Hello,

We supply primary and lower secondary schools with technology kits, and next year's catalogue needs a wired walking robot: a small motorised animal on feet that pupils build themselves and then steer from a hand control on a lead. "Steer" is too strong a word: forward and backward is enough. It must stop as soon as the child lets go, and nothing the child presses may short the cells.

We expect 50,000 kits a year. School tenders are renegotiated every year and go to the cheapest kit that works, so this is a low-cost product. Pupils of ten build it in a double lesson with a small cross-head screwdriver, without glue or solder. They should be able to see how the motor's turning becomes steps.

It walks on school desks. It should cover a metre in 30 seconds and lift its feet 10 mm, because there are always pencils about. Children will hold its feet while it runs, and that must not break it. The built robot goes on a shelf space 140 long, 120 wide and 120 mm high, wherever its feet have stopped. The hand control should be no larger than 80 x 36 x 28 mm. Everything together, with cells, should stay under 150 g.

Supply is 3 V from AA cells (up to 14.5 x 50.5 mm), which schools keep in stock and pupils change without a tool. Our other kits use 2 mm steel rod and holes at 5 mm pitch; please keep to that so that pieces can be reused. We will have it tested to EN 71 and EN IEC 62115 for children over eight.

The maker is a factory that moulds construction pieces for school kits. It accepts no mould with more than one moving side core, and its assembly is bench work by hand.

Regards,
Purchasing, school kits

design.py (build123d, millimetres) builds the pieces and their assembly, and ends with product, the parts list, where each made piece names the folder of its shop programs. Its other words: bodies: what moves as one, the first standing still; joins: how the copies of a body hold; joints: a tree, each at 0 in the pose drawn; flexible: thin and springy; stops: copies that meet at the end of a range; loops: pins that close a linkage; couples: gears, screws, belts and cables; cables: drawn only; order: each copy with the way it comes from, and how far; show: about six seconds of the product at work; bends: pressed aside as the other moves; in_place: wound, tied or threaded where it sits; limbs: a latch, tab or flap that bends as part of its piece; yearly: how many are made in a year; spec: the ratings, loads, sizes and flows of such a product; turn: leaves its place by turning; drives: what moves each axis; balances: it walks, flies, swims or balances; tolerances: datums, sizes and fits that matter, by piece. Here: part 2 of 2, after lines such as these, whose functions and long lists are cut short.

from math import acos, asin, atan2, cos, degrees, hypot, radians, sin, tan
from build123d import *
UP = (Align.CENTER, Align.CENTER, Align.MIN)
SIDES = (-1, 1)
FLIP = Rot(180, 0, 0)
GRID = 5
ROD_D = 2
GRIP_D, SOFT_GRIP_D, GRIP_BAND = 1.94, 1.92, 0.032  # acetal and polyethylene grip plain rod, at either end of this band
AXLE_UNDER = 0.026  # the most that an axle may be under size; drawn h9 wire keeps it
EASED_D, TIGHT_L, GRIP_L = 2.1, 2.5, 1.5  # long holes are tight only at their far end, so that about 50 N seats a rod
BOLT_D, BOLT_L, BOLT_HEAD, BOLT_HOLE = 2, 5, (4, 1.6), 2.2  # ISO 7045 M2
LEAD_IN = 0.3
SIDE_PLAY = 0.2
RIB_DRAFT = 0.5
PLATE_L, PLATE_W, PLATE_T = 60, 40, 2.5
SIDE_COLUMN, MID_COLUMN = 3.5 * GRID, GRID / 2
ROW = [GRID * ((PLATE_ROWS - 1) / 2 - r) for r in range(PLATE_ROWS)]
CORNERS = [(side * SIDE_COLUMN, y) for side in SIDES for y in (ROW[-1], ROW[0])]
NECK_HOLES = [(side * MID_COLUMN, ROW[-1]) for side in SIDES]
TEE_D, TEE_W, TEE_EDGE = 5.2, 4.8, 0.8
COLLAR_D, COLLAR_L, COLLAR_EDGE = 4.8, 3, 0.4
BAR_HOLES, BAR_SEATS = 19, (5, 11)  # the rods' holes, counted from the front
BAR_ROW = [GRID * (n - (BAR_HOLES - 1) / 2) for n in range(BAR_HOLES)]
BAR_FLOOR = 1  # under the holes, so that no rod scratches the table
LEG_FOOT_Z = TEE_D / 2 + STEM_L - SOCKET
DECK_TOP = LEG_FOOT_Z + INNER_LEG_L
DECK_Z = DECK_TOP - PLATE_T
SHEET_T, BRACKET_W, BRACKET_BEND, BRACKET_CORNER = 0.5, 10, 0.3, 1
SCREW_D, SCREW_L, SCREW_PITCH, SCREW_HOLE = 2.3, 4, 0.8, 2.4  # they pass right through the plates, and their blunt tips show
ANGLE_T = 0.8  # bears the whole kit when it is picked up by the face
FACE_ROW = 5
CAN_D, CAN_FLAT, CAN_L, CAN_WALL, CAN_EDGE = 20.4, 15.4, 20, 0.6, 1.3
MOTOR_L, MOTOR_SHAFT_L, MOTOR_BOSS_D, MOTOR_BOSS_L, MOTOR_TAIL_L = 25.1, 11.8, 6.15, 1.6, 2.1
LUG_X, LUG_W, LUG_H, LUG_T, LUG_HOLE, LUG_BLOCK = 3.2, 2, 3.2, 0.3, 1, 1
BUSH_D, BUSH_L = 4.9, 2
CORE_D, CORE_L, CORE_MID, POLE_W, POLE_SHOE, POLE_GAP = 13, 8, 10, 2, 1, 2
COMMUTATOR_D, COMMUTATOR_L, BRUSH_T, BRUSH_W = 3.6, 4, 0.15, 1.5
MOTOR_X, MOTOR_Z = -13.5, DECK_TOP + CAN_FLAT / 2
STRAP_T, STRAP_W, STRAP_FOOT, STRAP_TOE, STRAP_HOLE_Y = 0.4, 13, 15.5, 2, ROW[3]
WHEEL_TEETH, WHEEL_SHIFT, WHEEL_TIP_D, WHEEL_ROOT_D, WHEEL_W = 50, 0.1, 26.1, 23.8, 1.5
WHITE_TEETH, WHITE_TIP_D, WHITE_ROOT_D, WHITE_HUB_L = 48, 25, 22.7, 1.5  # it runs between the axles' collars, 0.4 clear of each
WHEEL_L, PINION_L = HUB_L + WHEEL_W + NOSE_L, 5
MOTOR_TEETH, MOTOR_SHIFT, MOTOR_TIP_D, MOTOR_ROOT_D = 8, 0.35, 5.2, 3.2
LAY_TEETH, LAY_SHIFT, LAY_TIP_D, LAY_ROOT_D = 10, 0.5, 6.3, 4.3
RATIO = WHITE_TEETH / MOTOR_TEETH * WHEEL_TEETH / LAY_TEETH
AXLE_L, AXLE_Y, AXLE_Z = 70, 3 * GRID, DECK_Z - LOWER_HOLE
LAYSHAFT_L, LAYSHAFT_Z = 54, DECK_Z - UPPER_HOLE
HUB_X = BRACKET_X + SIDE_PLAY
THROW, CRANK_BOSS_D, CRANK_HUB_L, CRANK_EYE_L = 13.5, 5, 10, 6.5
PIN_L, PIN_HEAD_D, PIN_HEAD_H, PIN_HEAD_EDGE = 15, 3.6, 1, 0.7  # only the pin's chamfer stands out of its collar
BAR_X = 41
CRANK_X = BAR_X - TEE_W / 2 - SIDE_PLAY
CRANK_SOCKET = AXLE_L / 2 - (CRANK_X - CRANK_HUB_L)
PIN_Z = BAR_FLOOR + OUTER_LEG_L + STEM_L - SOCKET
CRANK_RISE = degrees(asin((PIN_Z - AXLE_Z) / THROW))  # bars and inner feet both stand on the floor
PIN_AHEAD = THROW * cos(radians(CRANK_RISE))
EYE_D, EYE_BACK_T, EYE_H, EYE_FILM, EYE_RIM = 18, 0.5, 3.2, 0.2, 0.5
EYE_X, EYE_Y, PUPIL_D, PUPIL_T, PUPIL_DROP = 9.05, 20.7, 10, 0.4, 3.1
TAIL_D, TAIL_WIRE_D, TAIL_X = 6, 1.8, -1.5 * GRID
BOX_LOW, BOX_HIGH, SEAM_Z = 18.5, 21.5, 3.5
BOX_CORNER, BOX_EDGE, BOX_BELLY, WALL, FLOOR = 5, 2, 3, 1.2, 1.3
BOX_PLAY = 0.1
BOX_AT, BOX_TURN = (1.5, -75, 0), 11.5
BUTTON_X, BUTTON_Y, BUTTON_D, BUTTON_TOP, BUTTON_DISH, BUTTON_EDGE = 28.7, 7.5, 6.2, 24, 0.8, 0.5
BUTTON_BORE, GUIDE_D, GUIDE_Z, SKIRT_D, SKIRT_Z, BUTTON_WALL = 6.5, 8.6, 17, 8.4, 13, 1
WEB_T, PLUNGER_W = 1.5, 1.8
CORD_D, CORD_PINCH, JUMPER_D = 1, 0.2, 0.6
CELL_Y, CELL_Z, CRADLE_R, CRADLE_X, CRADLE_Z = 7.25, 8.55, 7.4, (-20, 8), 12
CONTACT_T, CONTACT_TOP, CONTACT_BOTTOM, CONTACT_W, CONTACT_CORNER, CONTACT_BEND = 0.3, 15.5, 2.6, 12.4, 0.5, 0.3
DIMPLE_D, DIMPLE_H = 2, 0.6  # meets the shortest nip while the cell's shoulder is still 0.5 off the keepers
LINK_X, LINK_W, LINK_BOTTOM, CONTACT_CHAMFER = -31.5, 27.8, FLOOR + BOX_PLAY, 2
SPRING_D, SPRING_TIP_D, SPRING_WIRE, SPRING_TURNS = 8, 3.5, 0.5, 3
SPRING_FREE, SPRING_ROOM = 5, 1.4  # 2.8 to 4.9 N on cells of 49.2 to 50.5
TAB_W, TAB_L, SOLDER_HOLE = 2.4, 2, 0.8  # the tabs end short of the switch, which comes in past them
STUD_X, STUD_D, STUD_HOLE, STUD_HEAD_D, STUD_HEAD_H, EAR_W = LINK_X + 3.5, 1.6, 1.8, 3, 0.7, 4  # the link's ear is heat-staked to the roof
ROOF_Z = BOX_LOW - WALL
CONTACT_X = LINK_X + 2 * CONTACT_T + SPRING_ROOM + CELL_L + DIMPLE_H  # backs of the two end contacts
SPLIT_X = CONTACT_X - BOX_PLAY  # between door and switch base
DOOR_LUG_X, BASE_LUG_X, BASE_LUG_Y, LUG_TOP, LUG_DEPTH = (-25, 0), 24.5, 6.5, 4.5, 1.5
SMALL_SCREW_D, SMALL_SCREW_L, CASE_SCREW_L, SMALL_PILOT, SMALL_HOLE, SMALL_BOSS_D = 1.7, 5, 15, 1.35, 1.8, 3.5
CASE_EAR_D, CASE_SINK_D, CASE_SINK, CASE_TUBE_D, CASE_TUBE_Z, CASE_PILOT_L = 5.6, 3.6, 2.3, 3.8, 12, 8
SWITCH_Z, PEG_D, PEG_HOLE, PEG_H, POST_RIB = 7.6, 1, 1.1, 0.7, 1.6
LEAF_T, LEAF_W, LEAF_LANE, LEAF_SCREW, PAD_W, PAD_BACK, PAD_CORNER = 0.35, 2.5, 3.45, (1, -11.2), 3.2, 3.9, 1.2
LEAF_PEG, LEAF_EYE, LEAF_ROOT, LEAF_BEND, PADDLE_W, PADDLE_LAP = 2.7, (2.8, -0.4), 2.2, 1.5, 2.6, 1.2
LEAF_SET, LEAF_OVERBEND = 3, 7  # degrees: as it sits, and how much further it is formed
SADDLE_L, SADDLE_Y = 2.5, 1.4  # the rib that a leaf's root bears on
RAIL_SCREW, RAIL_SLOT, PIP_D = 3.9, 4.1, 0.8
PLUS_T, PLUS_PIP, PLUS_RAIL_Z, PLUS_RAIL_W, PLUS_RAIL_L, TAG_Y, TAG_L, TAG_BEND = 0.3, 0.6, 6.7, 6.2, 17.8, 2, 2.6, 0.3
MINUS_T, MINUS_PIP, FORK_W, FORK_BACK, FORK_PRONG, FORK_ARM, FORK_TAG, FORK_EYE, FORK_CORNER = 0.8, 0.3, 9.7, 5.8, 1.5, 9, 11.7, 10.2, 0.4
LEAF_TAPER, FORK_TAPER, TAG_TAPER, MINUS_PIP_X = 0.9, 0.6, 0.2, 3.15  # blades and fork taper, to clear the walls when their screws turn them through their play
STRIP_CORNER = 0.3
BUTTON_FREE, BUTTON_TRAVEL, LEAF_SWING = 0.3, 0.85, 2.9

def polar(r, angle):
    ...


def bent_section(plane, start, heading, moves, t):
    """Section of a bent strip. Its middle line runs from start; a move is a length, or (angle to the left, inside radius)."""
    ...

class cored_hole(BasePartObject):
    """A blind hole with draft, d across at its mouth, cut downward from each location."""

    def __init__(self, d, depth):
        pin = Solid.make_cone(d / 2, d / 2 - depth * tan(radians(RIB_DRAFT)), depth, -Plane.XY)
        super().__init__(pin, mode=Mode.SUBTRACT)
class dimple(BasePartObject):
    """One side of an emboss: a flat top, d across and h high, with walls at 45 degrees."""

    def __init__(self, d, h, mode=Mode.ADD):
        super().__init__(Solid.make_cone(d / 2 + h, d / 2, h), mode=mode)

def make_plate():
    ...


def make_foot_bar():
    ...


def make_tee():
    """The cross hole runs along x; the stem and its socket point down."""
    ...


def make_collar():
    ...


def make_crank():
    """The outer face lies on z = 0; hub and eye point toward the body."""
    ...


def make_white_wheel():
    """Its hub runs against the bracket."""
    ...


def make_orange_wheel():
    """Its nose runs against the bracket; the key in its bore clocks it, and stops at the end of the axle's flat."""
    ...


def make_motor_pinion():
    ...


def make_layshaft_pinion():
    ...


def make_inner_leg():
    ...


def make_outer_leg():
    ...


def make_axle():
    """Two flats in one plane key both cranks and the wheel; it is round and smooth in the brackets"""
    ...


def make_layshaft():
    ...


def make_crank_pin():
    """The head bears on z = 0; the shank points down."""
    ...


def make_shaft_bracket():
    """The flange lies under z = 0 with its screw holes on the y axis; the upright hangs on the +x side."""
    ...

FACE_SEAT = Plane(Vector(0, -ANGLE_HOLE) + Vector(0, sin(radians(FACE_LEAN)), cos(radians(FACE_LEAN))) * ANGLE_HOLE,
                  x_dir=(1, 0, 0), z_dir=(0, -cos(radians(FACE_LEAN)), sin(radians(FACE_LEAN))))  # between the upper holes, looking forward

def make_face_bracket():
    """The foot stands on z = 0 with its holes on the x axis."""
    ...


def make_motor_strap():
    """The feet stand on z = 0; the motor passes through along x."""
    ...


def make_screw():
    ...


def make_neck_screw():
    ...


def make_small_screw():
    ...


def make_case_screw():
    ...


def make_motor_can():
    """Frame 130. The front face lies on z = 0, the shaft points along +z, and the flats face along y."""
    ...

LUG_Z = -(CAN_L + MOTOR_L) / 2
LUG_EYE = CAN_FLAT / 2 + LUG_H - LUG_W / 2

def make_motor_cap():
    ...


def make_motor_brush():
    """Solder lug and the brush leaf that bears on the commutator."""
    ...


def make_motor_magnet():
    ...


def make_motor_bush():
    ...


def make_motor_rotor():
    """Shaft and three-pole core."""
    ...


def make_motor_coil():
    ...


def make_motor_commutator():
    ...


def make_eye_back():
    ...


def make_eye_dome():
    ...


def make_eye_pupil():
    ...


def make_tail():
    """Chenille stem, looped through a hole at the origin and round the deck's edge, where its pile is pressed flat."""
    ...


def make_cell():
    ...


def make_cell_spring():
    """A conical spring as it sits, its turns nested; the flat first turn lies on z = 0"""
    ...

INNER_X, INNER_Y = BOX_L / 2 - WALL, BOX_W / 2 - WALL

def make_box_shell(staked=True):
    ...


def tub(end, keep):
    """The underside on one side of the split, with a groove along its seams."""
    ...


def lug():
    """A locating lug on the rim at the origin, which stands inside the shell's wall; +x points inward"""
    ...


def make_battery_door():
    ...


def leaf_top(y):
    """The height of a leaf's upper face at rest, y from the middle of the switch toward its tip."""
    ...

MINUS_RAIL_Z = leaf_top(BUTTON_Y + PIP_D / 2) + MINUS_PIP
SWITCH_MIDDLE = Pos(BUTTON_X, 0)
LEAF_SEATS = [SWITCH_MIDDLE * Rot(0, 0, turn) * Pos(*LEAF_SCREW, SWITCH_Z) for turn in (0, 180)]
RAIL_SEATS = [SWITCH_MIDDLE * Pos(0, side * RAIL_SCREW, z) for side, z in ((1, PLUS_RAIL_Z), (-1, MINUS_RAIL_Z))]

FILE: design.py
def make_switch_base():
    """The fixed part of the underside, with a post for each leaf and rail"""
    with BuildPart() as base:
        add(tub(SPLIT_X, Keep.TOP))
        with Locations(*[Pos(BASE_LUG_X, side * INNER_Y) * Rot(0, 0, -90 * side) for side in SIDES], *[Pos(INNER_X, side * BASE_LUG_Y) * Rot(0, 0, 180) for side in SIDES]):
            add(lug())
        # the case screw's tube, which also clocks both rails
        for z, d in ((SEAM_Z, CASE_EAR_D), (CASE_TUBE_Z, CASE_TUBE_D)):
            with BuildSketch(Plane.XY.offset(z)), Locations(SWITCH_MIDDLE):
                Circle(d / 2)
            extrude(amount=FLOOR - z, taper=-RIB_DRAFT)
        # the spine under the plus rail, and its step up to the minus rail
        with BuildSketch(Plane.XY.offset(PLUS_RAIL_Z)), Locations(SWITCH_MIDDLE):
            Rectangle(POST_RIB, -2 * LEAF_SCREW[1])
        extrude(amount=FLOOR - PLUS_RAIL_Z, taper=-RIB_DRAFT)
        with BuildSketch(Plane(RAIL_SEATS[1])):
            Rectangle(POST_RIB + LEAD_IN, RAIL_SCREW, align=(Align.CENTER, Align.MIN))
        extrude(amount=FLOOR - MINUS_RAIL_Z, taper=-RIB_DRAFT)
        for seat in LEAF_SEATS:
            with BuildSketch(Plane(seat)):
                SlotCenterPoint((-LEAF_PEG / 2, 0), (-LEAF_PEG, 0), POST_RIB)
            extrude(amount=FLOOR - SWITCH_Z, taper=-RIB_DRAFT)
            with BuildSketch(Plane(seat)), Locations((0, SADDLE_Y)):
                Rectangle(SADDLE_L, WALL, align=(Align.MIN, Align.CENTER))
            extrude(amount=FLOOR - SWITCH_Z, taper=-RIB_DRAFT)
            with Locations(seat * Pos(-LEAF_PEG, 0)):
                Cone(PEG_D / 2, PEG_D / 2 - BOX_PLAY / 2, PEG_H, align=UP)
        for seat in LEAF_SEATS + RAIL_SEATS:
            with BuildSketch(Plane(seat)):
                Circle(SMALL_BOSS_D / 2)
            extrude(amount=FLOOR - seat.position.Z, taper=-RIB_DRAFT)
            with Locations(seat):
                cored_hole(SMALL_PILOT, seat.position.Z - FLOOR)
        with Locations(SWITCH_MIDDLE * FLIP):
            Hole(CASE_SINK_D / 2, CASE_SINK)
            cored_hole(SMALL_HOLE + 2 * CASE_TUBE_Z * tan(radians(RIB_DRAFT)), CASE_TUBE_Z)
    return base.part


PLUNGER_L = SKIRT_Z - leaf_top(BUTTON_Y + WEB_T / 2)


def make_button():
    """The skirt stands on z = 0; a web inside it ends in the plunger, which rests on the leaf."""
    shoulder, top = GUIDE_Z - BUTTON_FREE - SKIRT_Z, BUTTON_TOP - SKIRT_Z
    lean = tan(radians(RIB_DRAFT))
    with BuildPart() as button:
        with BuildSketch(Plane.XZ) as section:
            with BuildLine():
                cap_r, skirt_r, step, roof = BUTTON_D / 2, SKIRT_D / 2, shoulder - BUTTON_WALL, top - BUTTON_DISH - BUTTON_WALL
                rim = cap_r - (top - shoulder) * lean
                Polyline((0, top - BUTTON_DISH), (0, roof), (rim - BUTTON_WALL, roof), (cap_r - BUTTON_WALL, step), (skirt_r - BUTTON_WALL - step * lean, step), (skirt_r - BUTTON_WALL, 0),
                         (skirt_r, 0), (skirt_r - shoulder * lean, shoulder), (cap_r, shoulder), (rim, top), (rim - 2 * BUTTON_EDGE, top))
                TangentArc((0, top - BUTTON_DISH), (rim - 2 * BUTTON_EDGE, top), tangent=(1, 0))
            make_face()
            fillet(section.vertices().group_by(Axis.Y)[-1].sort_by(Axis.X)[-1], BUTTON_EDGE)
        revolve(axis=Axis.Z)
        for z, width, depth in ((roof, BUTTON_D - BUTTON_WALL, roof - step), (step, SKIRT_D - BUTTON_WALL, step), (0, PLUNGER_W, PLUNGER_L)):
            with BuildSketch(Plane.XY.offset(z)):
                Rectangle(width, WEB_T - 2 * (roof - z) * lean)
            extrude(amount=-depth, taper=RIB_DRAFT)
    return button.part


LEAF_X, LEAF_TIP = LEAF_LANE - LEAF_SCREW[0], BUTTON_Y + PADDLE_W / 2 - LEAF_SCREW[1]
LEAF_MOVES = [PAD_W / 2 + LEAF_ROOT, (LEAF_SET, LEAF_BEND), LEAF_TIP - LEAF_ROOT]


def leaf_outline():
    """Pad, blade and the paddle that reaches in under the button, with the radius of each corner."""
    left, right, pad, reach = LEAF_X - LEAF_W / 2, LEAF_X + LEAF_W / 2, PAD_W / 2, -LEAF_SCREW[0] - PADDLE_LAP
    return [(-PAD_BACK, -pad, STRIP_CORNER), (right, -pad, PAD_CORNER), (right - LEAF_TAPER, LEAF_TIP, STRIP_CORNER), (reach, LEAF_TIP, STRIP_CORNER),
            (reach, LEAF_TIP - PADDLE_W, STRIP_CORNER), (left, LEAF_TIP - PADDLE_W, PAD_CORNER), (left, pad, 2 * STRIP_CORNER), (-PAD_BACK, pad, STRIP_CORNER)]


def rounded_outline(corners):
    with BuildSketch() as outline:
        Polygon(*[(x, y) for x, y, _ in corners], align=None)
        for x, y, radius in corners:
            fillet(outline.vertices().sort_by_distance((x, y))[0], radius)
    return outline.sketch


def make_switch_leaf():
    """The pad lies on z = 0 round its screw hole, with the lead's solder eye behind the root; the blade runs along +y"""
    with BuildPart() as leaf:
        extrude(bent_section(Plane.YZ, (-PAD_W / 2, LEAF_T / 2), 0, LEAF_MOVES, LEAF_T), amount=2 * PAD_BACK, both=True)
        extrude(rounded_outline(leaf_outline()), amount=PAD_W, both=True, mode=Mode.INTERSECT)
        for place, d in (((0, 0), SMALL_HOLE), ((-LEAF_PEG, 0), PEG_HOLE), (LEAF_EYE, SOLDER_HOLE)):
            with Locations(place):
                Hole(d / 2)
    return leaf.part


TAG_MOVES = [TAG_BEND, (90, TAG_BEND), TAG_L]
TAG_EYE = (-PLUS_RAIL_W / 2 - 2 * TAG_BEND - PLUS_T / 2, TAG_Y, TAB_W / 2 - TAG_BEND - TAG_L)


def make_plus_rail():
    """A pip under each paddle, and a solder tag that hangs clear of the blades; its window passes the case screw's tube and the minus rail's post"""
    with BuildPart() as rail:
        with BuildSketch():
            RectangleRounded(PLUS_RAIL_W, PLUS_RAIL_L, STRIP_CORNER)
            SlotCenterPoint((0, -RAIL_SCREW / 2), (0, 0), RAIL_SLOT, mode=Mode.SUBTRACT)
        extrude(amount=PLUS_T)
        with Locations((0, RAIL_SCREW)):
            Hole(SMALL_HOLE / 2)
        for z, mode in ((PLUS_T, Mode.ADD), (0, Mode.SUBTRACT)):
            with Locations(*[(0, side * BUTTON_Y, z) for side in SIDES]):
                dimple(PIP_D, PLUS_PIP, mode)
        extrude(bent_section(Plane.XZ.offset(-TAG_Y), (-PLUS_RAIL_W / 2, PLUS_T / 2), 180, TAG_MOVES, PLUS_T), amount=TAB_W / 2, both=True)
        with Locations(Pos(TAG_EYE) * Rot(0, 90, 0)):
            Cylinder(SOLDER_HOLE / 2, 2 * PLUS_T, mode=Mode.SUBTRACT)
    return rail.part


def fork_outline():
    """A fork round the case screw's tube, with one arm along each leaf."""
    outer, inner = FORK_W / 2, RAIL_SLOT / 2
    back = [(-inner, FORK_PRONG), (-outer, FORK_PRONG), (TAG_TAPER - outer, -FORK_TAG), (-inner, -FORK_TAG), (-inner, -FORK_BACK), (outer, -FORK_BACK), (outer - FORK_TAPER, FORK_ARM), (inner, FORK_ARM)]
    return [(x, y, FORK_CORNER) for x, y in back] + [(x, -inner, inner - BOX_PLAY) for x in (inner, -inner)]


def make_minus_rail():
    """A pip hangs over each leaf's tip; the solder eye lies beyond the second"""
    with BuildPart() as rail:
        extrude(rounded_outline(fork_outline()), amount=MINUS_T, dir=(0, 0, 1))
        for place, d in (((0, -RAIL_SCREW), SMALL_HOLE), ((-LEAF_LANE, -FORK_EYE), SOLDER_HOLE)):
            with Locations(place):
                Hole(d / 2)
        for z, mode in ((0, Mode.ADD), (MINUS_T, Mode.SUBTRACT)):
            with Locations(*[Pos(side * MINUS_PIP_X, side * BUTTON_Y, z) * FLIP for side in SIDES]):
                dimple(PIP_D, MINUS_PIP, mode)
    return rail.part


# The cell contacts lie with their backs on z = 0 and face +z; y is the height in the box.

TAB_START, TAB_FOOT = CONTACT_BOTTOM + CONTACT_BEND, FLOOR + BOX_PLAY + CONTACT_T + CONTACT_BEND
TAB_MOVES = [TAB_START - TAB_FOOT, (90, CONTACT_BEND), TAB_L]
TAB_EYE = CONTACT_BEND + TAB_L - SOLDER_HOLE
EAR_MOVES = [ROOF_Z - CONTACT_TOP - CONTACT_T - CONTACT_BEND, (90, CONTACT_BEND), STUD_X - LINK_X - CONTACT_T - CONTACT_BEND + EAR_W / 2]


def contact_plate(width, bottom, dimple_x):
    with BuildPart() as plate:
        with BuildSketch() as outline:
            with Locations((0, bottom)):
                Rectangle(width, CONTACT_TOP - bottom, align=(Align.CENTER, Align.MIN))
            chamfer(outline.vertices().group_by(Axis.Y)[0], CONTACT_CHAMFER)
            fillet(outline.vertices(), CONTACT_CORNER)
        extrude(amount=CONTACT_T)
        for z, mode in ((CONTACT_T, Mode.ADD), (0, Mode.SUBTRACT)):
            with Locations((dimple_x, CELL_Z, z)):
                dimple(DIMPLE_D, DIMPLE_H, mode)
    return plate.part


def make_end_contact():
    """The solder tab passes under the partition, and the switch base's floor keeps it in"""
    with BuildPart() as contact:
        add(contact_plate(CONTACT_W, CONTACT_BOTTOM, 0))
        extrude(bent_section(Plane.YZ, (TAB_START, CONTACT_T / 2), 180, TAB_MOVES, CONTACT_T), amount=TAB_W / 2, both=True)
        with Locations(Pos(0, FLOOR, -TAB_EYE) * Rot(90, 0, 0)):
            Cylinder(SOLDER_HOLE / 2, 1, mode=Mode.SUBTRACT)
    return contact.part


def make_link_contact():
    """Joins the two cells in series; its ear lies between them, on the shell's stud"""
    with BuildPart() as contact:
        add(contact_plate(LINK_W, LINK_BOTTOM, -CELL_Y))
        extrude(bent_section(Plane.YZ, (CONTACT_TOP, CONTACT_T / 2), 0, EAR_MOVES, CONTACT_T), amount=EAR_W / 2, both=True)
        with Locations(Pos(0, ROOF_Z, STUD_X - LINK_X) * Rot(90, 0, 0)):
            Cylinder(STUD_HOLE / 2, 1, mode=Mode.SUBTRACT)
    return contact.part


# ---------------------------------------------------------------- places

def on_shaft(x, y, z, way=1, turn=0):
    """A piece's z along +x or -x, and its x turned from +y toward +z."""
    return Location(Plane((x, y, z), x_dir=(0, cos(radians(turn)), sin(radians(turn))), z_dir=(way, 0, 0)))


def meshed(turn, teeth, wheel_teeth, dy, dz):
    """The turn of a gear that lies (dy, dz) from another, with a gap toward its tooth."""
    line = degrees(atan2(dz, dy))
    return line + 180 - 180 / wheel_teeth - (turn - line) * teeth / wheel_teeth


def spot(place, *point):
    return list((place * Pos(*point)).position)


def way(place, *direction):
    return list((place * Pos(*direction)).position - place.position)


AXLES = (-AXLE_Y, AXLE_Y)
PINS = [y - PIN_AHEAD for y in AXLES]
CRANK_TURN = 180 - CRANK_RISE
BAR_Y = PINS[0] - BAR_ROW[BAR_SEATS[0]]
BRACKET_SEATS = [Pos(side * SIDE_COLUMN, y, DECK_Z) * Rot(0, 0, 90 - 90 * side) for side in SIDES for y in (-AXLE_Y, 0, AXLE_Y)]
ANGLE_AT = Pos(0, ROW[-1], DECK_TOP)
FACE_AT = ANGLE_AT * Location(FACE_SEAT) * Pos(0, -ROW[FACE_ROW])
EYE_SEATS = [FACE_AT * Pos(side * EYE_X, EYE_Y, PLATE_T) for side in SIDES]
MOTOR_AT = on_shaft(MOTOR_X, 0, MOTOR_Z, -1, 180)
BOX = Pos(*BOX_AT) * Rot(0, 0, BOX_TURN)

if __name__ == "__main__":
    plate, foot_bar, tee, collar, crank, wheel = make_plate(), make_foot_bar(), make_tee(), make_collar(), make_crank(), make_orange_wheel()
    inner_leg, outer_leg, axle, crank_pin, shaft_bracket = make_inner_leg(), make_outer_leg(), make_axle(), make_crank_pin(), make_shaft_bracket()
    screw, neck_screw, small_screw = make_screw(), make_neck_screw(), make_small_screw()
    magnet, bush, brush, coil = make_motor_magnet(), make_motor_bush(), make_motor_brush(), make_motor_coil()
    eye_back, eye_dome, eye_pupil = make_eye_back(), make_eye_dome(), make_eye_pupil()
    cell, button, leaf, end_contact, cell_spring = make_cell(), make_button(), make_switch_leaf(), make_end_contact(), make_cell_spring()
    assembly = Compound(children=[
        Pos(0, 0, DECK_Z) * plate,  # Plate-1
        FACE_AT * plate,  # Plate-2
        *[seat * shaft_bracket for seat in BRACKET_SEATS],  # Shaft bracket
        ANGLE_AT * make_face_bracket(),  # Face bracket-1
        Pos(0, 0, DECK_TOP) * make_motor_strap(),  # Motor strap-1
        *[seat * Pos(0, side * MID_COLUMN, -SHEET_T) * FLIP * screw for seat in BRACKET_SEATS for side in SIDES],  # Screw
        *[Pos(side * MID_COLUMN, end * STRAP_HOLE_Y, DECK_TOP + STRAP_T) * screw for end in SIDES for side in SIDES],  # Screw
        *[FACE_AT * Pos(side * MID_COLUMN, ROW[FACE_ROW], -ANGLE_T) * FLIP * screw for side in SIDES],  # Screw
        *[Pos(x, y, DECK_Z) * FLIP * neck_screw for x, y in NECK_HOLES],  # Neck screw
        *[Pos(x, y, LEG_FOOT_Z) * inner_leg for x, y in CORNERS],  # Inner leg
        *[Pos(x, y, TEE_D / 2) * FLIP * tee for x, y in CORNERS],  # Tee
        *[seat * eye_back for seat in EYE_SEATS],  # Eye back
        *[seat * Pos(0, 0, EYE_BACK_T) * eye_dome for seat in EYE_SEATS],  # Eye dome
        *[seat * Pos(0, -PUPIL_DROP, EYE_BACK_T) * eye_pupil for seat in EYE_SEATS],  # Eye pupil
        Pos(TAIL_X, ROW[0], DECK_TOP) * make_tail(),  # Tail-1
        MOTOR_AT * make_motor_can(),  # Motor can-1
        MOTOR_AT * make_motor_cap(),  # Motor end cap-1
        *[MOTOR_AT * Pos(0, 0, -CORE_MID) * Rot(0, 0, turn) * magnet for turn in (0, 180)],  # Motor magnet
        *[MOTOR_AT * Pos(0, 0, z) * bush for z in (BUSH_L - CAN_WALL, CAN_WALL - MOTOR_L)],  # Motor bush
        *[MOTOR_AT * Pos(0, 0, LUG_Z) * Rot(0, turn, 0) * brush for turn in (0, 180)],  # Motor brush
        MOTOR_AT * make_motor_rotor(),  # Motor rotor-1
        *[MOTOR_AT * Pos(0, 0, -CORE_MID) * Rot(0, 0, turn) * coil for turn in (0, 120, 240)],  # Motor coil
        MOTOR_AT * Pos(0, 0, LUG_Z - BRUSH_W / 2 - LEAD_IN) * make_motor_commutator(),  # Motor commutator-1
        on_shaft(MOTOR_X - MOTOR_SHAFT_L + PINION_L, 0, MOTOR_Z, -1, -90) * make_motor_pinion(),  # Motor pinion-1
        on_shaft(-LAYSHAFT_L / 2, 0, LAYSHAFT_Z) * make_layshaft(),  # Layshaft-1
        on_shaft(-HUB_X, 0, LAYSHAFT_Z, -1, meshed(-90, MOTOR_TEETH, WHITE_TEETH, 0, LAYSHAFT_Z - MOTOR_Z)) * make_white_wheel(),  # White wheel-1
        on_shaft(HUB_X, 0, LAYSHAFT_Z, 1, meshed(CRANK_TURN, WHEEL_TEETH, LAY_TEETH, AXLE_Y, LAYSHAFT_Z - AXLE_Z)) * make_layshaft_pinion(),  # Layshaft pinion-1
        *[on_shaft(-AXLE_L / 2, y, AXLE_Z, 1, CRANK_TURN) * axle for y in AXLES],  # Axle
        *[on_shaft(HUB_X + WHEEL_L, y, AXLE_Z, -1, CRANK_TURN) * wheel for y in AXLES],  # Orange wheel
        *[on_shaft(-HUB_X, y, AXLE_Z, -1) * collar for y in AXLES],  # Collar
        *[on_shaft(side * CRANK_X, y, AXLE_Z, -side, CRANK_TURN) * crank for side in SIDES for y in AXLES],  # Crank
        *[on_shaft(side * (CRANK_X - CRANK_EYE_L), y, PIN_Z, -side) * crank_pin for side in SIDES for y in PINS],  # Crank pin
        *[on_shaft(side * (BAR_X + TEE_W / 2 + SIDE_PLAY), y, PIN_Z, side) * collar for side in SIDES for y in PINS],  # Collar
        *[Pos(side * BAR_X, y, PIN_Z) * tee for side in SIDES for y in PINS],  # Tee
        *[Pos(side * BAR_X, y, BAR_FLOOR) * outer_leg for side in SIDES for y in PINS],  # Outer leg
        *[Pos(side * BAR_X, BAR_Y, 0) * foot_bar for side in SIDES],  # Foot bar
        BOX * make_box_shell(),  # Box shell-1
        BOX * make_battery_door(),  # Battery door-1
        BOX * make_switch_base(),  # Switch base-1
        *[BOX * Pos(BUTTON_X, side * BUTTON_Y, SKIRT_Z) * button for side in (1, -1)],  # Button
        *[BOX * seat * leaf for seat in LEAF_SEATS],  # Switch leaf
        BOX * Pos(BUTTON_X, 0, PLUS_RAIL_Z) * make_plus_rail(),  # Plus rail-1
        BOX * Pos(BUTTON_X, 0, MINUS_RAIL_Z) * make_minus_rail(),  # Minus rail-1
        *[BOX * seat * Pos(0, 0, t) * small_screw for seat, t in zip(LEAF_SEATS + RAIL_SEATS, (LEAF_T, LEAF_T, PLUS_T, MINUS_T))],  # Small screw
        BOX * Pos(BUTTON_X, 0, CASE_SINK) * FLIP * make_case_screw(),  # Case screw-1
        *[BOX * on_shaft(CONTACT_X, side * CELL_Y, 0, -1, 180) * end_contact for side in (1, -1)],  # End contact
        BOX * on_shaft(LINK_X, 0, 0) * make_link_contact(),  # Link contact-1
        BOX * on_shaft(LINK_X + CONTACT_T, CELL_Y, CELL_Z) * cell_spring,  # Cell spring-1
        BOX * on_shaft(CONTACT_X - CONTACT_T, -CELL_Y, CELL_Z, -1, 180) * cell_spring,  # Cell spring-2
        BOX * on_shaft(LINK_X + CONTACT_T + SPRING_ROOM, CELL_Y, CELL_Z) * cell,  # Cell-1
        BOX * on_shaft(CONTACT_X - CONTACT_T - SPRING_ROOM, -CELL_Y, CELL_Z, -1) * cell,  # Cell-2
    ])


def copies(name, *numbers):
    return [f"{name}-{n}" for n in numbers]


def made(folder, material, finish, **more):
    return {"folder": folder, "material": material, "finish": finish, **more}


def motor_part(material, finish, grams):
    return {"bought": "DC motor 130, 3 V, 3600 rpm, 0.53 A stalled, knurled shaft", "material": material, "finish": finish, "grams": grams}


def eye_part(finish, grams, **more):
    return {"bought": "moving eye 18 mm, self-adhesive", "material": "PET", "finish": finish, "grams": grams, **more}


def grip_bore(d, z):
    return {"features": [{"at": [-d / 2, 0, z], "size": [-GRIP_BAND, GRIP_BAND]}]}


def put(names, direction, travel):
    return {"put": names, "from": direction, "travel": travel}


def wire(d, colour, points):
    """A smooth run through the points."""
    points = [Vector(point) for point in points]
    legs = [(b - a).normalized() for a, b in zip(points, points[1:])]
    headings = [(a + b).normalized() for a, b in zip(legs[:1] + legs, legs + legs[-1:])]
    return {"d": d, "finish": f"{colour} plastic", "through": [["body", list(at), list(toward)] for at, toward in zip(points, headings)]}


def in_switch(*points):
    """Places in the hand box, from the floor under the middle of the switch."""
    return [spot(BOX * SWITCH_MIDDLE, *point) for point in points]


def knot(at, along, across):
    """An overhand knot in a lead, 3 across."""
    half = [(0.2, -0.5, -1.4), (0.5, 0, -0.2), (-0.1, 0.4, 0.9), (-0.9, 0, 1.6), (-0.6, -0.9, 1.2)]
    points = half + [(0, -1.1, 0)] + [(-x, y, -z) for x, y, z in reversed(half)]
    return [Plane(at, x_dir=across, z_dir=along).from_local_coords(Vector(point) * CORD_D) for point in points]


BLUE, ORANGE, YELLOW, WHITE, BLACK = "#12a0e6 plastic", "#f8791a plastic", "#fbdc0a plastic", "#f1eef0 plastic", "#101116 plastic"
X, NOT_X, ABOVE, BELOW = [1, 0, 0], [-1, 0, 0], [0, 0, 1], [0, 0, -1]
MOTOR_FIXED = ["Motor can-1", "Motor end cap-1", *copies("Motor magnet", 1, 2), *copies("Motor bush", 1, 2), *copies("Motor brush", 1, 2)]
MOTOR_TURNING = ["Motor rotor-1", *copies("Motor coil", 1, 2, 3), "Motor commutator-1"]
MOTOR_RPM, MOTOR_RATED, MOTOR_STALL, EFFICIENCY = 2900, 0.0006, 0.0035, 0.8  # N m; catalogue figures of a slow 3 V winding
LUG_AT = [spot(MOTOR_AT, side * LUG_X, LUG_EYE, LUG_Z) for side in SIDES]  # rear, front
EXIT_X, EXIT_Y, EXIT_Z = INNER_X - BUTTON_X, CORD_D / 2 + BOX_PLAY / 4, SEAM_Z + (CORD_D - CORD_PINCH) / 2
KNOT_IN_BOX, KNOT_ON_DECK = (3.5, 3.6, 5.2), 2.4
TWIST_FROM, TWIST_TO, TWISTS = Vector(40.3, -40, 71.3), Vector(26, -6, 70.6), 2
EYE_OF_LEAF = [spot(BOX * seat, *LEAF_EYE, 0) for seat in LEAF_SEATS]
EYE_OF_TAB = [(CONTACT_X + TAB_EYE - BUTTON_X, side * CELL_Y, FLOOR + BOX_PLAY + CONTACT_T + JUMPER_D / 2) for side in (1, -1)]


def out_of_box(side):
    """Along the end wall, knotted, and out through the notch."""
    x, y, z = KNOT_IN_BOX
    return [*in_switch((4.2, side * 8.5, 5.6)), *knot(*in_switch((x, side * y, z)), way(BOX, 0, -side, 0), way(BOX, 0, 0, 1)),
            *in_switch((3.9, side * 0.8, 4.3), (EXIT_X, side * EXIT_Y, EXIT_Z), (EXIT_X + 2 * WALL, side * EXIT_Y, EXIT_Z), (10.2, side * EXIT_Y, 6), (11.3, side * EXIT_Y, 11))]


def twisted(side):
    """One wire's share of the stretch where the two are twisted together."""
    frame, steps = Plane(TWIST_FROM, z_dir=TWIST_TO - TWIST_FROM), 4 * TWISTS
    return [frame.from_local_coords(polar(side * (CORD_D + BOX_PLAY) / 2, 90 * n) + Vector(0, 0, (TWIST_TO - TWIST_FROM).length * n / steps)) for n in range(steps + 1)]


def through_deck(x, row):
    """Down through one hole of the deck and up through another, with a knot on top that takes the pull of the lead"""
    down, up, low = ROW[4], ROW[row], DECK_Z - 3.3
    return [(x, down, DECK_TOP + 2), (x, down, DECK_Z), (x, down + 3, low), (x, up - 3, low), (x, up, DECK_Z), (x, up, DECK_TOP),
            *knot((x, up, DECK_TOP + KNOT_ON_DECK), ABOVE, X)]


# Supply: one rail, 3 V from two AA cells in series (Link contact-1), 0.12 A running and 0.53 A stalled.
# End contact-1 feeds Plus rail-1 by the red jumper; End contact-2 feeds Minus rail-1 by the black one.
# Motor: the red lead joins Switch leaf-1 to Motor brush-2, the black lead Switch leaf-2 to Motor brush-1.
# Both leaves rest on the minus rail, which stops and brakes the motor. Button-1 puts the red lead on plus (forward),
# Button-2 the black (reverse); both together put both leads on plus, and short nothing. There is no board, sensor, encoder or fuse.
# All six ends in the box are soldered in their eyes on the bench, before the strips are fitted. Each jumper is cut 40 long, so that the base
# lies beside the shell while the contacts go in, and folds into a hairpin under the second leaf
CABLES = [
    wire(CORD_D, "#c0242c", [
        EYE_OF_LEAF[0], *in_switch((4, -11, 6.2)), *out_of_box(-1),
        (37, -64.5, 30), (39.5, -62, 50), (39, -58, 65), (39.6, -50, 71), *twisted(1), (19.5, 2.5, 67),
        *through_deck(SIDE_COLUMN, 1), (15.5, 21, 65), (12, 15, 72), (10.5, 7, 74.5), LUG_AT[0]]),
    wire(CORD_D, "#1a1a1a", [
        EYE_OF_LEAF[1], *in_switch((-3.6, 12.2, 6), (-1.8, 13.7, 5.2), (0.6, 13.6, 5.2), (3.3, 12.4, 5.4)), *out_of_box(1),
        (35, -63, 22.5), (32.5, -58, 33), (37.5, -56, 51), (40, -51, 64), *twisted(-1), (17.5, 2, 67.5), (13.5, 6.5, 62.5),
        *through_deck(MID_COLUMN + 2 * GRID, 0), (13, 24, 64), (13, 14, 70), (12.5, 3, 72.5), (11.2, -2.2, 73.5), LUG_AT[1]]),
    wire(JUMPER_D, "#c0242c", in_switch(
        EYE_OF_TAB[0], (-4.6, 4, 2.7), (-4.6, -8, 2.9), (-4.6, -10.5, 2.9), (-4.6, -12.3, 4.6), (-4.6, -10.5, 6.3), (-4.7, -2, 5.5),
        (TAG_EYE[0] - JUMPER_D / 2, TAG_Y, PLUS_RAIL_Z + TAG_EYE[2]))),
    wire(JUMPER_D, "#1a1a1a", in_switch(
        EYE_OF_TAB[1], (-3.4, -3.5, 2), (-3.5, 3, 2), (-3.3, 5.5, 2.3), (-3, 7.3, 4.1), (-2.8, 5.5, 5.9), (-3, -8, 5.9), (-LEAF_LANE, -FORK_EYE, 7.6), (-LEAF_LANE, -FORK_EYE, MINUS_RAIL_Z))),
]

LEAF_HINGE = (LEAF_X, LEAF_ROOT, LEAF_T / 2)
product = {
    "name": "Wired walking robot kit",
    "yearly": 50000,
    "pieces": {
        "Plate": made("plate", "ABS", BLUE),
        "Foot bar": made("foot_bar", "ABS", YELLOW),
        "Tee": made("tee", "HDPE", ORANGE),
        "Collar": made("collar", "HDPE", ORANGE),
        "Crank": made("crank", "acetal (POM)", WHITE),
        "White wheel": made("white_wheel", "acetal (POM)", WHITE),
        "Orange wheel": made("orange_wheel", "acetal (POM)", ORANGE),
        "Motor pinion": made("motor_pinion", "PA6", WHITE),
        "Layshaft pinion": made("layshaft_pinion", "PA6", WHITE),
        "Inner leg": made("inner_leg", "spring steel", "nickel"),  # hard-drawn wire, as in the outer legs
        "Outer leg": made("outer_leg", "spring steel", "nickel"),
        "Axle": made("axle", "cold-heading steel C10C", "nickel"),
        "Layshaft": made("layshaft", "cold-heading steel C10C", "nickel"),
        "Crank pin": made("crank_pin", "cold-heading steel C10C", "nickel"),
        "Shaft bracket": made("shaft_bracket", "steel DC01", "nickel"),
        "Face bracket": made("face_bracket", "steel DC01", "nickel"),
        "Motor strap": made("motor_strap", "steel DC01", "nickel", flexible=True),
        "Box shell": made("box_shell", "ABS", BLACK, set=True),
        "Battery door": made("battery_door", "ABS", BLACK),
        "Switch base": made("switch_base", "ABS", BLACK),
        "Button": made("button", "ABS", BLACK),
        "Switch leaf": made("switch_leaf", "spring steel", "nickel", flexible=True),
        "Plus rail": made("plus_rail", "brass C260", "nickel"),
        "Minus rail": made("minus_rail", "brass C260", "nickel"),
        "End contact": made("end_contact", "steel DC01", "nickel"),
        "Link contact": made("link_contact", "steel DC01", "nickel"),
        "Cell spring": {"bought": f"conical cell spring for AA, {SPRING_WIRE} wire, {SPRING_D} across, {SPRING_FREE} free", "material": "spring steel", "finish": "nickel",
                        "grams": 0.1, "flexible": True},
        "Screw": {"bought": "pan-head tapping screw PB 2.3 x 4, cross recess", "material": "steel", "finish": "nickel", "grams": 0.2,
                  "threads": [{"male": True, "d": SCREW_D, "pitch": -SCREW_PITCH, "from": [0, 0, 0], "to": [0, 0, -SCREW_L]}]},
        "Neck screw": {"bought": f"ISO7045 M{BOLT_D}x{BOLT_L}"},
        "Small screw": {"bought": f"TAPPING {SMALL_SCREW_D}x{SMALL_SCREW_L}"},
        "Case screw": {"bought": f"TAPPING {SMALL_SCREW_D}x{CASE_SCREW_L}"},
        "Cell": {"bought": "CELL AA", "grams": 23},
        "Motor can": motor_part("steel DC01", "zinc steel", 6.2),
        "Motor end cap": motor_part("PA6", "#d98a2b plastic", 0.7),
        "Motor magnet": motor_part("ferrite", "dark grey paint", 2),
        "Motor bush": motor_part("phosphor bronze", "#3a3126 paint", 0.2),
        "Motor brush": motor_part("copper", "copper", 0.05),
        "Motor rotor": motor_part("steel C45", "steel", 4.7),

        "Motor coil": motor_part("copper", "copper", 0.55),
        "Motor commutator": motor_part("copper", "copper", 0.15),
        "Eye back": eye_part("white plastic", 0.2),
        "Eye dome": eye_part("clear", 0.08),
        "Eye pupil": eye_part("black plastic", 0.04, rattles=True),
        "Tail": {"bought": "chenille wire 6 mm (pipe cleaner)", "material": "fabric", "finish": "#0b1290 felt", "grams": 0.5, "flexible": True},
    },
    "bodies": {
        "body": ["Plate-1"],
        "motor rotor": [*MOTOR_TURNING, "Motor pinion-1"],
        "layshaft": ["Layshaft-1", "White wheel-1", "Layshaft pinion-1"],
        **{name: [f"Axle-{n}", f"Orange wheel-{n}", *copies("Crank", n, n + 2), *copies("Crank pin", n, n + 2), *copies("Collar", n, n + 2, n + 4)]
           for n, name in ((1, "front crank"), (2, "rear crank"))},
        "right foot": ["Foot bar-1", *copies("Outer leg", 1, 2), *copies("Tee", 5, 6)],
        "left foot": ["Foot bar-2", *copies("Outer leg", 3, 4), *copies("Tee", 7, 8)],
        "forward button": ["Button-1"],
        "reverse button": ["Button-2"],
    },
    "joins": [
        *[[a, b, "press"] for n in (1, 2, 3, 4) for a, b in (
            (f"Inner leg-{n}", "Plate-1"), (f"Inner leg-{n}", f"Tee-{n}"), (f"Outer leg-{n}", f"Tee-{n + 4}"), (f"Outer leg-{n}", f"Foot bar-{(n + 1) // 2}"),
            (f"Axle-{2 - n % 2}", f"Crank-{n}"), (f"Crank pin-{n}", f"Crank-{n}"), (f"Crank pin-{n}", f"Collar-{n + 2}"))],
        *[[f"Axle-{n}", f"{hub}-{n}", "press"] for n in (1, 2) for hub in ("Orange wheel", "Collar")],
        ["Layshaft-1", "White wheel-1", "press"],
        ["Layshaft-1", "Layshaft pinion-1", "press"],
        ["Motor rotor-1", "Motor pinion-1", "press"],
        ["Motor strap-1", "Motor can-1", "clamp"],
        *[[f"Eye back-{n}", "Plate-2", "glue"] for n in (1, 2)],
        ["Tail-1", "Plate-1", "tie"],
        ["Battery door-1", "Box shell-1", "snap"],
        ["Box shell-1", "Link contact-1", "stake"],
        ["Cell spring-1", "Link contact-1", "solder"],
        ["Cell spring-2", "End contact-2", "solder"],
    ],
    "joints": [
        {"name": "front crank", "type": "hinge", "on": "body", "moves": "front crank", "at": [0, AXLES[0], AXLE_Z], "axis": X},
        {"name": "rear crank", "type": "hinge", "on": "body", "moves": "rear crank", "at": [0, AXLES[1], AXLE_Z], "axis": X},
        {"name": "layshaft", "type": "hinge", "on": "body", "moves": "layshaft", "at": [0, 0, LAYSHAFT_Z], "axis": X},
        {"name": "motor", "type": "hinge", "on": "body", "moves": "motor rotor", "at": [0, 0, MOTOR_Z], "axis": X},
        *[{"name": name, "type": "hinge", "on": "front crank", "moves": name, "at": [side * BAR_X, PINS[0], PIN_Z], "axis": X}
          for side, name in zip(SIDES, ("right foot", "left foot"))],
        *[{"name": name, "type": "slide", "on": "body", "moves": name, "at": spot(BOX, BUTTON_X, side * BUTTON_Y, BOX_HIGH), "axis": BELOW, "range": [-BUTTON_FREE, BUTTON_TRAVEL]}
          for side, name in ((1, "forward button"), (-1, "reverse button"))],
    ],
    "loops": [{"between": [name, "rear crank"], "at": [side * BAR_X, PINS[1], PIN_Z], "axis": X} for side, name in zip(SIDES, ("right foot", "left foot"))],
    "couples": [
        {"follows": "layshaft", "drive": "front crank", "ratio": -WHEEL_TEETH / LAY_TEETH, "between": ["Layshaft pinion-1", "Orange wheel-1"]},
        {"follows": "rear crank", "drive": "layshaft", "ratio": -LAY_TEETH / WHEEL_TEETH, "between": ["Orange wheel-2", "Layshaft pinion-1"]},
        {"follows": "motor", "drive": "layshaft", "ratio": -WHITE_TEETH / MOTOR_TEETH, "between": ["Motor pinion-1", "White wheel-1"]},
    ],
    # The motor drives both axles through the layshaft; their common torque is stated at the front one
    "drives": [{"joint": "front crank", "by": ["Motor can-1", "Motor rotor-1"], "rated": MOTOR_RATED * RATIO * EFFICIENCY, "peak": MOTOR_STALL * RATIO * EFFICIENCY,
                "speed": round(MOTOR_RPM * 6 / RATIO), "brake": False}],
    "limbs": [{"name": f"leaf {n}", "of": f"Switch leaf-{n}", "box": [[-PAD_BACK, LEAF_ROOT, -1], [PAD_BACK, LEAF_TIP + 1, 2]],
               "at": spot(BOX * seat, *LEAF_HINGE), "axis": way(BOX * seat, *NOT_X), "range": [0, LEAF_SWING]} for n, seat in enumerate(LEAF_SEATS, 1)],
    "bends": [[f"Switch leaf-{n}", f"Button-{n}"] for n in (1, 2)],
    # Only the upper stops are listed; downward each button stops with its leaf on Plus rail-1
    "stops": [{"joint": name, "at": -BUTTON_FREE, "between": [f"Button-{n}", "Box shell-1"]} for n, name in ((1, "forward button"), (2, "reverse button"))],
    # Their grip alone keeps collars, cranks and orange wheels on
    "tolerances": {
        "Collar": grip_bore(SOFT_GRIP_D, COLLAR_L / 2),
        "Crank": grip_bore(GRIP_D, CRANK_HUB_L - CRANK_SOCKET + GRIP_L / 2),
        "Orange wheel": grip_bore(GRIP_D, GRIP_L / 2),
        "Axle": {"features": [{"at": [-ROD_D / 2, 0, AXLE_L / 2], "size": [-AXLE_UNDER, 0]}]},
    },
    "cables": CABLES,
    "balances": True,  # it walks
    "order": [
        put(["Plate-1"], ABOVE, 10),
        put(copies("Inner leg", 1, 2, 3, 4), BELOW, 10),  # the bare deck lies on its top, and the bench stops all four flush
        put(copies("Shaft bracket", *range(1, 7)), BELOW, 15),
        put(copies("Screw", *range(1, 13)), BELOW, 15),
        put(["Layshaft-1", *copies("Axle", 1, 2)], X, AXLE_L),
        put(copies("Orange wheel", 1, 2), X, 20),
        put(copies("Collar", 1, 2), NOT_X, 20),  # collars and the white wheel stop on a foot of the loose motor strap, 0.4 thick, which leaves the side play
        put(["Layshaft pinion-1"], X, 20),  # flush with the shaft's end; a foot bar laid across both axles' flats keeps them in phase while it goes into mesh
        put(["White wheel-1"], NOT_X, 20),
        {"group": "motor", "steps": [put(MOTOR_FIXED + MOTOR_TURNING, ABOVE, 20), put(["Motor pinion-1"], NOT_X, 10), put(["Motor strap-1"], NOT_X, 40)]},
        put(["@motor"], ABOVE, 25),
        put(copies("Screw", *range(13, 17)), ABOVE, 20),
        {"group": "head", "steps": [
            put(["Plate-2"], ABOVE, 10),
            put(["Face bracket-1"], way(FACE_AT, 0, 0, -1), 15),
            put(copies("Screw", 17, 18), way(FACE_AT, 0, 0, -1), 15),
            *[put([f"Eye {part}-{n}" for part in ("back", "dome", "pupil")], way(FACE_AT, 0, 0, 1), 10) for n in (1, 2)]]},
        put(["@head"], [0, -1, 0], 30),
        put(copies("Neck screw", 1, 2), BELOW, 15),
        put(copies("Tee", 1, 2, 3, 4), BELOW, 10),
        *[step for n, out in ((1, NOT_X), (2, NOT_X), (3, X), (4, X)) for step in (
            {"group": f"crank {n}", "steps": [put([f"Crank-{n}"], ABOVE, 10), put([f"Crank pin-{n}"], [-out[0], 0, 0], PIN_L + 5)]},
            put([f"@crank {n}"], out, 15))],
        *[step for n, out in ((1, NOT_X), (2, X)) for step in (
            {"group": f"foot {n}", "steps": [put([f"Foot bar-{n}"], ABOVE, 10), put(copies("Outer leg", 2 * n - 1, 2 * n), ABOVE, 10), put(copies("Tee", 2 * n + 3, 2 * n + 4), ABOVE, 10)]},
            put([f"@foot {n}"], out, 20),
            put(copies("Collar", 2 * n + 1, 2 * n + 2), out, 12))],
        {"put": ["Tail-1"], "in_place": "tied"},
        {"group": "switch", "steps": [
            put(["Switch base-1"], ABOVE, 10),
            put(["Plus rail-1"], ABOVE, 10),
            put(copies("Switch leaf", 1, 2), ABOVE, 10),
            put(["Minus rail-1"], ABOVE, 10),
            put(copies("Small screw", 1, 2, 3, 4), ABOVE, 12)]},
        *[{"group": f"sprung {n}", "steps": [put([contact], ABOVE, 10), put([f"Cell spring-{n}"], way(BOX, side, 0, 0), 10)]}
          for n, contact, side in ((1, "Link contact-1", 1), (2, "End contact-2", -1))],
        {"group": "hand box", "steps": [
            put(["Box shell-1"], ABOVE, 10),
            put(copies("Button", 1, 2), BELOW, 25),
            put(["@sprung 1"], BELOW, 20),  # and its stud is staked
            *[put([name], BELOW, 20) for name in ("End contact-1", "@sprung 2")],  # already wired to the switch, which lies beside the shell
            put(["@switch"], BELOW, 20),
            put(["Case screw-1"], BELOW, 20),
            *[put([name], BELOW, 20) for name in copies("Cell", 1, 2)],
            {"put": ["Battery door-1"], "turn": {"at": spot(BOX, SPLIT_X, 0, FLOOR), "axis": way(BOX, 0, -1, 0), "angle": 12}, "from": way(BOX, -1, 0, -0.3), "travel": 10}]},
        put(["@hand box"], [0, -1, 0], 40),
    ],
    "show": [
        {"move": {"forward button": BUTTON_TRAVEL, "leaf 1": LEAF_SWING}, "seconds": 0.3},
        {"move": {"front crank": 1440}, "seconds": 3, "steady": True},
        {"move": {"forward button": 0, "leaf 1": 0}, "seconds": 0.3},
        {"move": {"reverse button": BUTTON_TRAVEL, "leaf 2": LEAF_SWING}, "seconds": 0.3},
        {"move": {"front crank": 360}, "seconds": 2.2, "steady": True},
        {"move": {"reverse button": 0, "leaf 2": 0}, "seconds": 0.3},
    ],
    "spec": {"grams": 135, "volts": 3, "watts": 0.36,
             "loads": [{"joint": "front crank", "newton_metres": MOTOR_STALL * RATIO * EFFICIENCY}]},
}
